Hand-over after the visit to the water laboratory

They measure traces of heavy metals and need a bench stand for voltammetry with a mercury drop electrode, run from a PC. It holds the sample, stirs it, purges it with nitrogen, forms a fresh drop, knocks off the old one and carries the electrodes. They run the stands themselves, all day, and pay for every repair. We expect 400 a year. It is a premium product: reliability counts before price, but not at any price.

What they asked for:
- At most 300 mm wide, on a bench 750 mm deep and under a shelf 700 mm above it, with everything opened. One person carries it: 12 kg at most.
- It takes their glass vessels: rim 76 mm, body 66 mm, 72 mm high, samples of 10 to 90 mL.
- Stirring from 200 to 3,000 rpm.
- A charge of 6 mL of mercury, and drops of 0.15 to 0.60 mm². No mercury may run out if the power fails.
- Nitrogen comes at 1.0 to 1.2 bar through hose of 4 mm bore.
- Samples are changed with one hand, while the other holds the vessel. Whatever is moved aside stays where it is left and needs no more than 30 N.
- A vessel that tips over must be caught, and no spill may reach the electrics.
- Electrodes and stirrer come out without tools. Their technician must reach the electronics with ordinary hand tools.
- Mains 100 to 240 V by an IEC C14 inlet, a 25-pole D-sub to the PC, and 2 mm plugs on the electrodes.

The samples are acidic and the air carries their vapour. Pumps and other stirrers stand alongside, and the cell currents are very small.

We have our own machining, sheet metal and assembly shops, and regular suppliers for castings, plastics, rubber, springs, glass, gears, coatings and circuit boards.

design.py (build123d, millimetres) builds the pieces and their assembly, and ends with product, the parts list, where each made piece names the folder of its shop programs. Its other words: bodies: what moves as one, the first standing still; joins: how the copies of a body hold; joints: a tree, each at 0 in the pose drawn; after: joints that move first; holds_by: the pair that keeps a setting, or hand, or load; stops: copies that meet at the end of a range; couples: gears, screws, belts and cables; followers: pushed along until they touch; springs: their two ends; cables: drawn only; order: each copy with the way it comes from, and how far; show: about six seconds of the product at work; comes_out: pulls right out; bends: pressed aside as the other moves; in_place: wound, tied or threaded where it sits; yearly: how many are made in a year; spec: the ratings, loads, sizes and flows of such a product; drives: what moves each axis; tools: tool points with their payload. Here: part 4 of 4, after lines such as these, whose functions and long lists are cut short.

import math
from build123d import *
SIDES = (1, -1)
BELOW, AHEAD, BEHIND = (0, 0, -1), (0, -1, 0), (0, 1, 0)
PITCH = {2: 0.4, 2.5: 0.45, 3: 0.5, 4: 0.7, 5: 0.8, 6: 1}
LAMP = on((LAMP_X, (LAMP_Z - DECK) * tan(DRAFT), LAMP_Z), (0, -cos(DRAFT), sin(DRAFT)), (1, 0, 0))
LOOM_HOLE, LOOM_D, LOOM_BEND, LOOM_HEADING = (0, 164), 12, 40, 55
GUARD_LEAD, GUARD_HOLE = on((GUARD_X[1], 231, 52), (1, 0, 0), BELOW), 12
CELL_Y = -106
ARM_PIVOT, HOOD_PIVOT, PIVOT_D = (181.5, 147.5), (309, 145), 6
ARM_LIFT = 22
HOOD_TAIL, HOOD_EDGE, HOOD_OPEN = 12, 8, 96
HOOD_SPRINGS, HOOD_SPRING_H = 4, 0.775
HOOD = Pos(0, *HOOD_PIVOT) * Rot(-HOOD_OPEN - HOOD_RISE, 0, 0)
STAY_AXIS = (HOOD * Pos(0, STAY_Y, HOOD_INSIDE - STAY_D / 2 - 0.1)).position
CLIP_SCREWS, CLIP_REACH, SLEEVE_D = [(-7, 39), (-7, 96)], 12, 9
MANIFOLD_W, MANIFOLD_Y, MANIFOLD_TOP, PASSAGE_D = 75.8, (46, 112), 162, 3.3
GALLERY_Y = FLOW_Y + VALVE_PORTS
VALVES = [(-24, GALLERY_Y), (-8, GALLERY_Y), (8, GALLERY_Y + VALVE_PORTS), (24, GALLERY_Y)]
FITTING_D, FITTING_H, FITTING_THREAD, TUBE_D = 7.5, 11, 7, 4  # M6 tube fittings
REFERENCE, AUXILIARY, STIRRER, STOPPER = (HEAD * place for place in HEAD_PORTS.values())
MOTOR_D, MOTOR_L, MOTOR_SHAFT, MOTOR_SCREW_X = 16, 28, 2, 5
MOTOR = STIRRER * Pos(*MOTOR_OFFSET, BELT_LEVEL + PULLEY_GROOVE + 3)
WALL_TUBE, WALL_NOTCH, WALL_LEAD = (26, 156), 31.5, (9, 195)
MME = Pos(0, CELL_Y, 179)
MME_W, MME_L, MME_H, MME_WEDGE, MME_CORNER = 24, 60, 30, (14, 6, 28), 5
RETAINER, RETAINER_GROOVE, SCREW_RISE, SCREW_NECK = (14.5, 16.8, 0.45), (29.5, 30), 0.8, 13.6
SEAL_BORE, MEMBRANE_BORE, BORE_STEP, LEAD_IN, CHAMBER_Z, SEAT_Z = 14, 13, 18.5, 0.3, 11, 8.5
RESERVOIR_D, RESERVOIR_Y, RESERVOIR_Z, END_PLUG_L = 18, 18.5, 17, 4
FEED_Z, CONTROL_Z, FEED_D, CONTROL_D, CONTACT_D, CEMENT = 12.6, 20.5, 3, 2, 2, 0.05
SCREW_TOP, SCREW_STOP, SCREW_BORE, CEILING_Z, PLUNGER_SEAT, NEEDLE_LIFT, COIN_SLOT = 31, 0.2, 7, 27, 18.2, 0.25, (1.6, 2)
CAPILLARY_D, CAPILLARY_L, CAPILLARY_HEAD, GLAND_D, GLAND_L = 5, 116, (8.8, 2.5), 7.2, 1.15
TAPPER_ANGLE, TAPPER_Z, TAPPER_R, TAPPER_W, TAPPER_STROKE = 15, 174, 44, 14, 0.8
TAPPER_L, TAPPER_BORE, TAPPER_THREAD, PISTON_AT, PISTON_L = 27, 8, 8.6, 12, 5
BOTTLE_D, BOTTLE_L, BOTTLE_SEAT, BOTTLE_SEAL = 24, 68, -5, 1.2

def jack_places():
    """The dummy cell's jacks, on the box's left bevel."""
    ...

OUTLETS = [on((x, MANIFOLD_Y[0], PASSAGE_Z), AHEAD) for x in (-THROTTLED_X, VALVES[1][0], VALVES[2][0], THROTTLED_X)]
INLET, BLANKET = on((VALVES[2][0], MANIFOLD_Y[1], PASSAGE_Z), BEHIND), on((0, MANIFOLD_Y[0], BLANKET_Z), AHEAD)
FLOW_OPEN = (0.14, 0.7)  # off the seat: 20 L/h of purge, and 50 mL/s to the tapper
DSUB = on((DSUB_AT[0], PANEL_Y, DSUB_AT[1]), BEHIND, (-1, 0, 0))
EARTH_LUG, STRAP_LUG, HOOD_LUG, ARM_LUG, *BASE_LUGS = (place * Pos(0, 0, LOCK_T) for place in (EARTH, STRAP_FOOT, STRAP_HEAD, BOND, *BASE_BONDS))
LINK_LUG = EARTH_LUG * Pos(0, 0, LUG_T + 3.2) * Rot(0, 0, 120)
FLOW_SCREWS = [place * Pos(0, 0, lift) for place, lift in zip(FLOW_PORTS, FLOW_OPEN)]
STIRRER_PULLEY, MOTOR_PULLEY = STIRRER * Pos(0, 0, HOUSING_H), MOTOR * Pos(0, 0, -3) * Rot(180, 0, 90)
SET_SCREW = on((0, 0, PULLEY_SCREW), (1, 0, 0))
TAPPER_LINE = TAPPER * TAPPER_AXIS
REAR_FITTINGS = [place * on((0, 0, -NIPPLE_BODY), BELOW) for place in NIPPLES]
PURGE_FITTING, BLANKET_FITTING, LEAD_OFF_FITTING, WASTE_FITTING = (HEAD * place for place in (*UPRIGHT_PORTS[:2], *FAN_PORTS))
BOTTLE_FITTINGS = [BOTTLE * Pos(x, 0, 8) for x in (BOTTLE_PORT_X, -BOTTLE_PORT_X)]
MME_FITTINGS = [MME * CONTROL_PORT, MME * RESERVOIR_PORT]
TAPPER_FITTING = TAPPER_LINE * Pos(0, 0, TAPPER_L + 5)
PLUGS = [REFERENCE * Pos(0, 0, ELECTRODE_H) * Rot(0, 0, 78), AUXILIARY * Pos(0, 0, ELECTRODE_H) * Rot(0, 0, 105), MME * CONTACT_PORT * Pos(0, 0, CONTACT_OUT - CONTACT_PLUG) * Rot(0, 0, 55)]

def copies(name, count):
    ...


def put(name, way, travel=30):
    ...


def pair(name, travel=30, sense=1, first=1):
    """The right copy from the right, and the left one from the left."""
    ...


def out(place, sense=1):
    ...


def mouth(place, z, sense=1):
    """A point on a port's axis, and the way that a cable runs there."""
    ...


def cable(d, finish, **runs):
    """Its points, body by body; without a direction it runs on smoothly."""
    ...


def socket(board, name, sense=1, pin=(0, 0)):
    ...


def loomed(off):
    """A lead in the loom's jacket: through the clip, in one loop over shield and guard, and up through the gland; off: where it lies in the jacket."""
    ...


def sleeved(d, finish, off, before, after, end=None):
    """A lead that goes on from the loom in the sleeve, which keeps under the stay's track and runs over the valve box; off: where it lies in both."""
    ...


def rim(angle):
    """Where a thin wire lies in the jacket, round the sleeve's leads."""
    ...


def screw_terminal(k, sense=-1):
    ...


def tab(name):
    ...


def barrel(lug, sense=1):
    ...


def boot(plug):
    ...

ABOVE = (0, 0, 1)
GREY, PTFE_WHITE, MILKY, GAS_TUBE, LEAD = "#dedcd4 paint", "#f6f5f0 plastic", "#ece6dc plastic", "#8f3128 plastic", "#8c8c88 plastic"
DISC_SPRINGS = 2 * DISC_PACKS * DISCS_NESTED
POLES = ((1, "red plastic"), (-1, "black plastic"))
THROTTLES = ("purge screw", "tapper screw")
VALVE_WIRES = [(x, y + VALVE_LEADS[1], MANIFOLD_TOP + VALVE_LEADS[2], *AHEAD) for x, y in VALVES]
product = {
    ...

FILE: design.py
    "joints": [
        {"name": "arm", "type": "hinge", "on": "stand", "moves": "arm", "at": [0, *ARM_PIVOT], "axis": [-1, 0, 0], "range": [0, ARM_LIFT], "holds_by": ["Friction disc-1", "Pivot washer-1"]},
        {"name": "hood", "type": "hinge", "on": "stand", "moves": "hood", "at": [0, *HOOD_PIVOT], "axis": [1, 0, 0], "range": [0, HOOD_OPEN], "holds_by": ["Friction disc-3", "Hood spacer-1"]},
        {"name": "stay", "type": "hinge", "on": "hood", "moves": "stay", "at": list(STAY_AXIS), "axis": [1, 0, 0], "range": [-HOOD_OPEN - 10, 5]},
        {"name": "stirrer", "type": "hinge", "on": "arm", "moves": "stirrer", "at": list(STIRRER.position), "axis": list(out(STIRRER))},
        {"name": "rotor", "type": "hinge", "on": "arm", "moves": "rotor", "at": list(MOTOR.position), "axis": list(out(MOTOR))},
        {"name": "needle screw", "type": "screw", "on": "arm", "moves": "needle screw", "at": list(MME.position), "axis": list(ABOVE), "pitch": 1, "range": [-360 * SCREW_STOP, 360 * SCREW_RISE],
         "after": {"needle": NEEDLE_LIFT}, "holds_by": ["Needle screw seal-1", "Electrode body-1"]},
        *[{"name": name, "type": "screw", "on": "arm", "moves": name, "at": list(place.position), "axis": list(out(place)), "pitch": PITCH[4], "range": [-360 * lift / PITCH[4], 2520],
           "comes_out": True, "holds_by": [f"Flow screw seal-{k}", "Manifold-1"]} for k, (name, place, lift) in enumerate(zip(THROTTLES, FLOW_SCREWS, FLOW_OPEN), 1)],
        {"name": "needle", "type": "slide", "on": "needle screw", "moves": "needle", "at": list(MME.position), "axis": list(ABOVE), "range": [0, NEEDLE_LIFT]},
        {"name": "tapper", "type": "slide", "on": "arm", "moves": "tapper", "at": list(TAPPER_LINE.position), "axis": list(out(TAPPER_LINE, -1)), "range": [0, TAPPER_STROKE]},
    ],
    "stops": [
        {"joint": "arm", "at": 0, "between": ["Arm-1", "Arm stop-1"]}, {"joint": "arm", "at": ARM_LIFT, "between": ["Arm-1", "Pivot bracket-1"]},
        {"joint": "hood", "at": 0, "between": ["Stay-1", "Pivot bracket-1"]}, {"joint": "hood", "at": HOOD_OPEN, "between": ["Hood buffer-1", "Rest pin-1"]},
        {"joint": "needle", "at": 0, "between": ["Needle-1", "Capillary-1"]}, {"joint": "needle", "at": NEEDLE_LIFT, "between": ["Plunger-1", "Needle screw-1"]},
        {"joint": "needle screw", "at": -360 * SCREW_STOP, "between": ["Needle screw-1", "Electrode body-1"]},
        {"joint": "needle screw", "at": 360 * SCREW_RISE, "between": ["Needle screw-1", "Retaining ring-1"]},
        *[{"joint": name, "at": -360 * lift / PITCH[4], "between": [f"Flow screw-{k}", "Manifold-1"]} for k, (name, lift) in enumerate(zip(THROTTLES, FLOW_OPEN), 1)],
        {"joint": "tapper", "at": 0, "between": ["Tapper piston-1", "Tapper cap-1"]}, {"joint": "tapper", "at": TAPPER_STROKE, "between": ["Tapper rod-1", "Holding screw-1"]},
    ],
    "couples": [{"follows": "rotor", "drive": "stirrer", "between": ["Motor pulley-1", "Stirrer pulley-1"], "belt": "Drive belt-1"}],
    "followers": [{"joint": "stay", "between": ["Stay-1", "Pivot bracket-1"], "toward": 1}],
    "bends": [["Membrane-1", "Needle screw-1"], ["Cell seal-1", "Vessel-1"]],
    "springs": [
        {"copy": "Needle spring-1", "from": ["needle", list((MME * Pos(0, 0, PLUNGER_SEAT)).position)], "to": ["needle screw", list((MME * Pos(0, 0, CEILING_Z)).position)]},
        {"copy": "Tapper spring-1", "from": ["arm", list((TAPPER_LINE * Pos(0, 0, 4)).position)], "to": ["tapper", list((TAPPER_LINE * Pos(0, 0, PISTON_AT)).position)]},
    ],
    # The needle and the tapper are worked by nitrogen at 1.1 bar: on the membrane's 38 mm2, and on the piston's 50 mm2
    "drives": [
        {"joint": "stirrer", "by": ["Stirrer motor-1", "Motor rotor-1"], "rated": 0.005, "peak": 0.011, "speed": 18000},
        {"joint": "needle", "by": ["Needle screw-1", "Membrane-1"], "rated": 4.2, "peak": 4.6, "speed": 60},
        {"joint": "tapper", "by": ["Tapper cylinder-1", "Tapper piston-1"], "rated": 5.5, "peak": 6, "speed": 150},
    ],
    "tools": [{"on": "Capillary-1", "at": list((MME * Pos(0, 0, SEAT_Z - CAPILLARY_L)).position), "payload_kg": 0.081}],
    # Mains, 100 to 240 V, all under the guard: inlet with fuse and two-pole switch, to the supply; earth to its own stud on the rear panel, and by wires to the base and on to the arm.
    # Guard and chassis are earthed through their screws, the bracket through its steel standoffs, the hood by its strap. The links from fuse to switch are drawn as part of the inlet
    # 24 V 2.2 A, from the supply through the guard's bush to socket "supply" of the control board: four valves of 85 mA, the motor with 0.13 A (0.35 A stalled), and the potentiostat board.
    # 5 V 0.5 A, from the control board's converter: processor, PC link, encoder and lamp.
    # On the potentiostat board the filtered 24 V, 40 mA, feeds amplifiers and range switches, and its own 5 V, 0.1 A, the converters.
    # Valves V1 to V4: a BC817 each, socket "valves", valve lead. Motor: DRV8871, and its encoder to the processor: socket "motor", in the sleeve.
    # No two sockets of the control board have as many ways: supply 2, lamp 3, motor 5, link 6, valves 8, analogue 10.
    # Electrodes: socket "cell", three screened leads in the sleeve. Dummy cell: socket "dummy", to the four jacks. Lamp: socket "lamp".
    # The cell's switch has its own line in socket "analogue", pulled low: the cell is off until the processor connects it, and in every reset.
    # All leads to the arm are one jacketed loom, held by the gland and by a clip on the shield. Its loop of 250 lets the top be propped 150 over the base while they are plugged in.
    # There is no stop button: the PC ends a run, and the mains switch cuts all drives; without power V1 vents the reservoir, V3 stands open, and the spring shuts the needle.
    "cables": [
        cable(2.5, "brown plastic", stand=[tab("live"), (-54, 243, 82), (-74, 224, 56), screw_terminal(0)]),
        cable(2.5, "blue plastic", stand=[tab("neutral"), (-59, 246, 78), (-67, 225, 54), screw_terminal(1)]),
        cable(2.5, "#9bb530 plastic", stand=[tab("earth"), (-42, 259, 66), (-24, 270, 84), (-17, 291, 84), barrel(EARTH_LUG, -1)]),
        cable(2.5, "#9bb530 plastic", stand=[barrel(BASE_LUGS[1]), (56, 126, 32), (51, 124, 50), (35, 116, 58), *loomed((3.7, 2.7))], arm=[(10, 168, 162), (21, 166, 160), (22, 159, 148), barrel(ARM_LUG, -1)]),
        cable(2.5, "#9bb530 plastic", stand=[barrel(LINK_LUG), (-34, 290, 32), (-38, 277, 23), barrel(BASE_LUGS[0], -1)]),
        cable(2.5, "#9bb530 plastic", stand=[tab("earth"), (-54, 250, 62), (-58, 228, 54), screw_terminal(2)]),
        cable(2, "black plastic", stand=[screw_terminal(3, 1), (-38, 228, 58), mouth(GUARD_LEAD * Pos(0, 1.25), 0), socket("control", "supply", -1, (0, 1.25))]),
        cable(2, "red plastic", stand=[screw_terminal(4, 1), (-30, 225, 54), mouth(GUARD_LEAD * Pos(0, -1.25), 0), socket("control", "supply", -1, (0, -1.25))]),
        cable(4, LEAD, stand=[socket("control", "link"), (43, 262, 44), mouth(DSUB, -12)]),
        *[cable(1.2, colour, stand=[socket("control", "lamp", 1, (0, -2.5 * side)), (80 + 2 * side, 135, 62), (88 + 2 * side, 50, 75), mouth(LAMP * Pos(1.27 * side, 0), -9)]) for side, colour in POLES],
        cable(4, LEAD, stand=[socket("control", "analogue"), (41, 126, 44), socket("analogue", "control", -1)]),
        cable(LOOM_D, "black rubber", stand=loomed((0, 0))),
        sleeved(SLEEVE_D, "black rubber", (0, 0), [], []),
        sleeved(3, LEAD, (-2, 1.2), [socket("analogue", "cell", 1, (3.75, 0)), (1, 112, 48), (22, 117, 58)], [(-13, -33, 203), (-18, -48, 207), (-30, -55, 196), (-35, -63, 177), boot(PLUGS[1])]),
        sleeved(3, LEAD, (1, 2.2), [socket("analogue", "cell", 1, (0.5, 0)), (-3, 111, 50), (19, 112, 57)], [(-9, -34, 208), (-1, -52, 215), (18, -58, 206), (30, -62, 184), boot(PLUGS[0])]),
        sleeved(3, LEAD, (-1, -2), [socket("analogue", "cell", 1, (-3.75, 0)), (-6, 111, 53), (21, 116, 62)], [(-7, -30, 202), (7, -40, 211), (22, -50, 217), boot(PLUGS[2])]),
        *[sleeved(d, colour, (2.6, pin / 3), [socket("control", "motor", 1, (0, pin)), (21, 156 + pin, 48), (28, 126, 59 - pin / 3)], [(WALL_LEAD[0] + x / 5, 0, WALL_LEAD[1] + y / 5, *AHEAD), mouth(MOTOR * Pos(x, y), MOTOR_L, -1)], -2)
          for d, colour, pin, x, y in ((1.2, "red plastic", -5, 5, -2), (1.2, "black plastic", -2.5, -5, -2), (2, LEAD, 2.5, 0, 4))],
        *[cable(1.2, colour, stand=[socket("control", "valves", 1, (0, pin + 1.25 * side)), (24 - x / 8 + side, 176 + pin, 56), (31 - x / 6 - side, 128, 66), *loomed(rim(280 + 2 * x + 8 * side))],
                arm=[(x / 4 + side, 152, 159), (x / 2.5 + side, 128, 166), (x + 2 * side, *end)]) for (x, *end), pin in zip(VALVE_WIRES, (7.5, 2.5, -7.5, -2.5)) for side, colour in POLES],
        *[cable(1, LEAD, stand=[socket("analogue", "dummy", 1, (2.5 * k - 3.75, 0)), (2 * k - 33, 107, 50), (-4, 108, 60 + k), (25, 118, 66 - k), *loomed(rim(160 + 14 * k))],
                arm=[(k - 12, 155 - k, 161), (k - 13, 126, 166), (k - 19, 110, 184), (k - 22, 56, 186), mouth(jack, -6)]) for k, jack in enumerate(jack_places())],
        *[cable(4, "black rubber", stand=[barrel(STRAP_LUG), (1.8 * side - 8, 326, 190 + side)], hood=[(1.8 * side - 21, 354, 184 - side), barrel(HOOD_LUG, -1)]) for side in SIDES],  # the flat earth strap
        # Gas: supply, the cell's lead-off, its waste line, its blanket, purge through the wash bottle, reservoir, needle control and tapper; then the dip tubes.
        # The supply has one nipple: V1 feeds the blanket through its orifice, and shuts it with everything else.
        cable(TUBE_D, GAS_TUBE, stand=[mouth(REAR_FITTINGS[2], FITTING_H), (3, 245, 145), (8, 190, 157)], arm=[(12, 162, 156), mouth(INLET, FITTING_H, -1)]),
        cable(TUBE_D, GAS_TUBE, stand=[mouth(REAR_FITTINGS[0], FITTING_H), (-23, 250, 146), (-18, 190, 158)],
              arm=[(-15, 160, 168), (-12, 133, 186), (-9, 117, 205), (-12, 78, 218), (-20, 29, 225), (-26, -9, 216), (-29, -39, 193), (-27, -74, 175), mouth(LEAD_OFF_FITTING, FITTING_H, -1)]),
        cable(TUBE_D, GAS_TUBE, stand=[mouth(REAR_FITTINGS[1], FITTING_H), (-14, 250, 146), (-12, 190, 158)],
              arm=[(-10, 160, 169), (-7, 134, 186), (-4.5, 117, 205), (-10, 54, 211), (-17, 10, 213), (-22, -24, 204), (-21, -58, 192), (-17, -77, 176), mouth(WASTE_FITTING, FITTING_H, -1)]),
        cable(TUBE_D, GAS_TUBE, arm=[mouth(BLANKET, FITTING_H), (-7, 20, 145), (-19, 2, 145), (-29, -30, 147), (-30, -47, 151), (-25, -64, 158), (-15, -69, 162), (-4, -69, 168), (8, -74, 168.5), (15, -83, 164),
                                     mouth(BLANKET_FITTING, FITTING_H, -1)]),
        cable(TUBE_D, GAS_TUBE, arm=[mouth(OUTLETS[3], FITTING_H), (23, 17, 161), (WALL_NOTCH, -1, 179), (31, -23, 175), mouth(BOTTLE_FITTINGS[0], FITTING_H, -1)]),
        cable(TUBE_D, GAS_TUBE, arm=[mouth(BOTTLE_FITTINGS[1], FITTING_H), (28, -46, 183), (35, -67, 204), (33, -90, 208), (26, -110, 184), mouth(PURGE_FITTING, FITTING_H, -1)]),
        cable(TUBE_D, GAS_TUBE, arm=[mouth(OUTLETS[2], FITTING_H), (14, 16, 153), (WALL_TUBE[0], -1, WALL_TUBE[1]), (37.5, -46, 175), (41, -71, 191), mouth(MME_FITTINGS[1], FITTING_H, -1)]),
        cable(TUBE_D, GAS_TUBE, arm=[mouth(OUTLETS[1], FITTING_H), (-15, 12, 154), (-36, -40, 176), (-40, -80, 195), mouth(MME_FITTINGS[0], FITTING_H, -1)]),
        cable(TUBE_D, GAS_TUBE, arm=[mouth(OUTLETS[0], FITTING_H), (-21, 16, 158), (-25, -8, 172), mouth(TAPPER_FITTING, FITTING_H, -1)]),
        cable(2, PTFE_WHITE, arm=[mouth(BOTTLE_FITTINGS[0], -FITTING_THREAD, -1), mouth(BOTTLE_FITTINGS[0], -BOTTLE_L, -1)]),
        cable(2, PTFE_WHITE, arm=[mouth(PURGE_FITTING, -FITTING_THREAD, -1), (20, CELL_Y - 9, 112), (7, CELL_Y - 6, 72)]),
        cable(2, PTFE_WHITE, arm=[mouth(WASTE_FITTING, -FITTING_THREAD, -1), (-9, CELL_Y + 14, 108), (-3.5, CELL_Y + 3, 62)]),
    ],
    "order": [
        {"put": ["Base-1"]},
        put(copies("Foot", 4), BELOW), put(copies("Foot screw", 4), BELOW), put(["Lamp bezel-1", "Lamp lens-1"], out(LAMP)),
        {"group": "supply", "steps": [{"put": ["Power supply-1"]}, put("Supply carrier-1", BELOW), put(copies("Supply screw", 4), BELOW)]},
        put("@supply", ABOVE, 100), put(["Control board-1", "Potentiostat board-1"], ABOVE, 100), put([*copies("Carrier screw", 4), *copies("Board screw", 8)], ABOVE, 100),
        {"group": "shield", "steps": [{"put": ["Shield-1"]}, put("Shield nut-1", BELOW, 50)]},
        put("@shield", ABOVE, 100), put(copies("Shield screw", 2), ABOVE, 100), *[put(copies(name, 2), ABOVE, 100) for name in ("Base washer", "Base lug", "Base screw")],
        {"group": "panel", "steps": [
            {"put": ["Rear panel-1"]}, put(["Mains inlet-1", "Mains rocker-1"], BEHIND, 40), put("PC socket-1", AHEAD), put([*copies("Socket screw", 2), "Earth screw-1"], BEHIND),
            *[put(copy, AHEAD) for copy in ("Earth washer-1", "Earth lug-1", "Earth nut-1", "Earth lug-2", "Earth nut-2")]]},
        put("@panel", ABOVE, 110), put(copies("Tab screw", 2), ABOVE, 110), put("Drip pan-1", ABOVE),
        # The mains side is wired with every terminal open from above, and the guard goes over it.
        {"group": "guard", "steps": [{"put": ["Mains guard-1"]}, put("Guard bush-1", out(GUARD_LEAD), 10)]},
        put("@guard", ABOVE, 110), put([*copies("Guard screw", 2), "Loom clip-1"], ABOVE, 110), put("Loom screw-1", ABOVE, 110),
        # The top is built beside the base, and its gland comes potted on the loom; the loom is plugged in and clipped, and then the top is lowered.
        {"group": "top", "steps": [
            {"put": ["Chassis-1"]}, put([*copies("Bracket standoff", 4), *copies("Holder standoff", 2)], BELOW, 110), put(copies("Leg nut", 4), ABOVE), put(copies("Panel nut", 4), AHEAD),
            put("Cover-1", ABOVE, 110), put(["Cable gland-1", "Gland seal-1"], ABOVE), put("Gland nut-1", BELOW, 110), put([*copies("Standoff seal", 6), *copies("Dowel seal", 2)], ABOVE),
            put("Vessel holder-1", ABOVE), put([*copies("Holder screw", 2), "Arm stop-1"], ABOVE), put("Stop screw-1", ABOVE), put("Vessel-1", ABOVE, 90),
            {"group": "bracket", "steps": [
                {"put": ["Pivot bracket-1"]}, put(copies("Bracket dowel", 2), ABOVE, 70), *pair("Friction disc"), *pair("Friction disc", first=3), put(copies("Gas nipple", 3), AHEAD),
                put(copies("Nipple nut", 3), BEHIND), *[put(copy, AHEAD) for copy in ("Strap washer-1", "Strap lug-1", "Strap screw-1")], put("Strap nut-1", BEHIND), put(copies("Rear fitting", 3), AHEAD)]},
            put("@bracket", ABOVE, 45), put(copies("Bracket washer", 4), ABOVE, 70), put(copies("Bracket screw", 4), ABOVE, 70),
            {"group": "arm", "steps": [
                {"put": ["Arm-1"]}, *pair("Rest pin"), *pair("Pivot washer", 20, -1), put("Arm screw-1", BELOW), *[put(copy, ABOVE) for copy in ("Arm washer-1", "Arm lug-1", "Arm nut-1")],
                {"group": "manifold", "steps": [
                    {"put": ["Manifold-1"]}, *pair("Gallery plug"), put("Gallery plug-3", ABOVE), put("Blanket orifice-1", AHEAD),
                    put([*copies("Solenoid valve", 3), "Control valve-1"], ABOVE), put(copies("Valve screw", 8), ABOVE), put(copies("Manifold fitting", 5), AHEAD), put("Manifold fitting-6", BEHIND)]},
                put("@manifold", ABOVE), put(copies("Manifold screw", 2), BELOW),
                {"group": "box", "steps": [
                    {"put": ["Valve box-1"]}, put(copies("Box nut", 2), BELOW, 60), put(copies("Dummy cell jack", 4), out(jack_places()[0])), put(copies("Jack nut", 4), out(jack_places()[0], -1), 12),
                    put(["Front clip-1", "Rear clip-1"], ABOVE), put(copies("Clip screw", 2), ABOVE)]},

                put("@box", ABOVE, 60), put(copies("Box spacer", 2), ABOVE, 60), *pair("Box screw"),
                *[step for k, side in enumerate(SIDES, 1) for step in (
                    {"group": f"flow screw {k}", "steps": [{"put": [f"Flow screw-{k}"]}, put(f"Flow screw seal-{k}", (-side, 0, 0))]}, put(f"@flow screw {k}", (side, 0, 0)))],
                put("Bottle head-1", BELOW), put("Bottle nut-1", ABOVE), put(copies("Bottle fitting", 2), ABOVE),
                {"group": "wall", "steps": [{"put": ["Motor wall-1"]}, put(copies("Wall nut", 2), BEHIND)]},
                put("@wall", ABOVE, 70), put(copies("Wall screw", 2), ABOVE, 70), put("Grommet-1", AHEAD, 8),
                {"group": "motor", "steps": [
                    {"put": ["Motor box-1"]}, put(["Stirrer motor-1", "Motor rotor-1"], MOTOR.y_axis.direction), put(copies("Motor screw", 2), out(MOTOR, -1)),
                    put("Motor pulley-1", out(MOTOR, -1)), put("Pulley screw-1", out(MOTOR_PULLEY * SET_SCREW))]},
                put("@motor", AHEAD), put(copies("Motor box screw", 2), AHEAD),
                {"group": "head", "steps": [{"put": ["Measuring head-1"]}, put(copies("Head sleeve", 3), ABOVE)]},
                put("@head", ABOVE), put([*copies("Head screw", 3), "Purge fitting-1", "Head fitting-2", *copies("Blanking plug", 3)], ABOVE),
                put("Head fitting-1", out(LEAD_OFF_FITTING)), put("Head fitting-3", out(WASTE_FITTING)), put("Cell seal-1", BELOW),
                # No press force passes through the balls: the lower bearing is pressed on the bare shaft by its inner ring, and into the housing by its outer ring;
                # the upper one goes in under a flat sleeve on both rings, while shaft and housing stand on the anvil.
                {"group": "stirrer", "steps": [
                    {"put": ["Stirrer housing-1"]}, put("Housing seal-1", out(STIRRER, -1)),
                    {"group": "shaft", "steps": [{"put": ["Stirrer shaft-1"]}, put(["Bearing outer ring-2", "Bearing inner ring-2"], out(STIRRER))]},
                    put("@shaft", out(STIRRER, -1), 50), put(["Bearing outer ring-1", "Bearing inner ring-1"], out(STIRRER)),
                    put("Shaft seal-1", out(STIRRER, -1)), put("Stirrer pulley-1", out(STIRRER)), put("Pulley screw-2", out(STIRRER_PULLEY * SET_SCREW)), put("Stirrer tip-1", out(STIRRER, -1))]},
                put("@stirrer", out(STIRRER), 90), {"put": ["Drive belt-1"], "in_place": "wound"},  # it is stretched over its pulleys
                {"group": "tapper", "steps": [
                    {"put": ["Tapper cylinder-1"]}, put("Tapper spring-1", out(TAPPER_LINE)),
                    {"group": "piston", "steps": [{"put": ["Tapper piston-1"]}, put("Piston seal-1", out(TAPPER_LINE)), put("Tapper rod-1", out(TAPPER_LINE, -1))]},
                    put("@piston", out(TAPPER_LINE), 70),
                    {"group": "cap", "steps": [{"put": ["Tapper cap-1"]}, put("Cap seal-1", out(TAPPER_LINE, -1))]}, put("@cap", out(TAPPER_LINE)), put("Tapper fitting-1", out(TAPPER_LINE))]},
                put("@tapper", ABOVE, 70), put(copies("Tapper screw", 2), BELOW),
                *[step for name, seal, place in (("Reference electrode-1", "Port seal-2", REFERENCE), ("Auxiliary electrode-1", "Port seal-3", AUXILIARY)) for step in (
                    {"group": name.lower(), "steps": [{"put": [name]}, put(seal, out(place, -1), 70)]}, put("@" + name.lower(), out(place), 90))],
                put(["Electrode plug-1", "Plug boot-1"], out(REFERENCE), 12), put(["Electrode plug-2", "Plug boot-2"], out(AUXILIARY), 12),
                {"group": "electrode", "steps": [
                    {"put": ["Electrode body-1"]}, put(["Thread ring-1", "Filler bush-1"], ABOVE), put(["Feed plug-1", "Control plug-1"], AHEAD), put("End plug-1", BEHIND),
                    put("Contact seal-1", (1, 0, 0)), put(["Contact pin-1", "Reservoir fitting-1"], (1, 0, 0)), put("Electrode fitting-1", (-1, 0, 0)),
                    {"group": "foot", "steps": [{"put": ["Holding screw-1"]}, put("Stem seal-1", BELOW), put("Stem seal-2", BELOW), put("Capillary-1", ABOVE, 130)]},
                    put("Capillary seal-1", BELOW), put("@foot", BELOW),
                    {"group": "needle valve", "steps": [
                        {"put": ["Needle screw-1"]}, put("Needle screw seal-1", BELOW), put("Needle spring-1", BELOW), put("Plunger-1", BELOW),
                        put("Membrane-1", BELOW), put("Membrane seal-1", BELOW), put("Needle-1", BELOW)]},
                    put("@needle valve", ABOVE), put("Retaining ring-1", ABOVE),
                    {"group": "filler", "steps": [{"put": ["Filler screw-1"]}, put("Filler seal-1", BELOW)]}, put("@filler", ABOVE)]},
                put("@electrode", ABOVE, 130), put(["Electrode plug-3", "Plug boot-3"], (1, 0, 0)),
                {"group": "stopper", "steps": [{"put": ["Stopper-1"]}, put("Port seal-1", out(STOPPER, -1))]}, put("@stopper", out(STOPPER), 60)]},
            {"put": ["@arm"], "path": [[0, 0, 10], [0, -6, 0], [0, 0, 130]]}, *pair("Pivot bolt", 40),
            *[put([f"Thrust race-{k}", f"Thrust bearing-{k}"], (-side, 0, 0), 23) for k, side in enumerate(SIDES, 1)],
            *[put(copy, (-side, 0, 0), 18) for copy, side in zip(copies("Disc spring", DISC_SPRINGS), SIDES * DISC_SPRINGS)], *pair("Pivot nut", 12, -1),
            {"group": "hood", "steps": [
                {"put": ["Hood-1"]}, *pair("Hood spacer", 20, -1), put(["Hood stud-1", *copies("Bar nut", 2)], out(HOOD)), *[put(copy, out(HOOD, -1)) for copy in ("Hood washer-1", "Hood lug-1", "Hood nut-1")],
                put("Stay-1", out(HOOD, -1), 90), put("Stay bar-1", out(HOOD, -1), 12), put(copies("Bar screw", 2), out(HOOD, -1), 90), put(copies("Hood buffer", 2), out(HOOD, -1))]},
            {"put": ["@hood"], "path": [[0, -8, 0], [0, 0, 90]]}, *pair("Pivot bolt", 40, first=3),
            # These come down ahead of the gas nipples, pass back under them, and slide outward onto the bolts
            *[{"put": names, "path": [[-side * along, 0, 0], [0, -35, 0], [0, 0, 90]]} for names, along, side in (
                *[([f"Thrust race-{k}", f"Thrust bearing-{k}"], 17, side) for k, side in enumerate(SIDES, 3)],
                *[([copy], 12, side) for copy, side in zip(copies("Hood spring", 2 * HOOD_SPRINGS), SIDES * HOOD_SPRINGS)],
                *[([f"Pivot nut-{k}"], 9, side) for k, side in enumerate(SIDES, 3)])]]},
        put("@top", ABOVE, 120), put(copies("Chassis screw", 4), BELOW), put(copies("Panel screw", 4), BEHIND), put("Bottle seal-1", BELOW, 20), put("Wash bottle-1", BELOW, 20),
    ],
    "show": [
        {"move": {"arm": ARM_LIFT}, "seconds": 1}, {"move": {"arm": 0}, "seconds": 1}, {"light": True, "seconds": 0.2},
        {"move": {"stirrer": 1440}, "seconds": 1.2, "steady": True},
        {"move": {"needle": NEEDLE_LIFT}, "seconds": 0.2}, {"move": {"needle": 0}, "seconds": 0.2}, {"move": {"tapper": TAPPER_STROKE}, "seconds": 0.2}, {"move": {"tapper": 0}, "seconds": 0.2},
        {"move": {"hood": HOOD_OPEN}, "seconds": 1.5},
    ],
    "spec": {
        "size": [260, None, 630], "grams": 10100, "volts": 230, "watts": 26,  # height and mass are estimates
        "loads": [{"in": "Electrode body-1", "bar": 1.2}, {"in": "Manifold-1", "bar": 1.2}],
        "flows": [
            {"of": "nitrogen", "bar": 1.1, "in": list((MME_FITTINGS[0] * Pos(0, 0, -3)).position), "out": list((MME * Pos(0, -4.8, CONTROL_Z)).position), "bore": 1},
            {"of": "mercury", "bar": 1.1, "in": list((MME * Pos(0, MME_L / 2, RESERVOIR_Z)).position), "out": list((MME * Pos(4, 0, FEED_Z)).position), "bore": 2},
            {"of": "nitrogen", "bar": 1.1, "in": list((INLET * Pos(0, 0, -10)).position), "out": [*VALVES[2], MANIFOLD_TOP - 1], "bore": 1.5},
            {"of": "nitrogen", "bar": 1.1, "in": [VALVES[2][0], GALLERY_Y, MANIFOLD_TOP - 1], "out": [*VALVES[0], MANIFOLD_TOP - 1], "bore": 1.5},
            {"of": "nitrogen", "bar": 1.1, "in": list((TAPPER_FITTING * Pos(0, 0, -3)).position), "out": list((TAPPER_LINE * Pos(0, 3.5, PISTON_AT + PISTON_L + 1)).position), "bore": 0.8},
        ],
    },
}
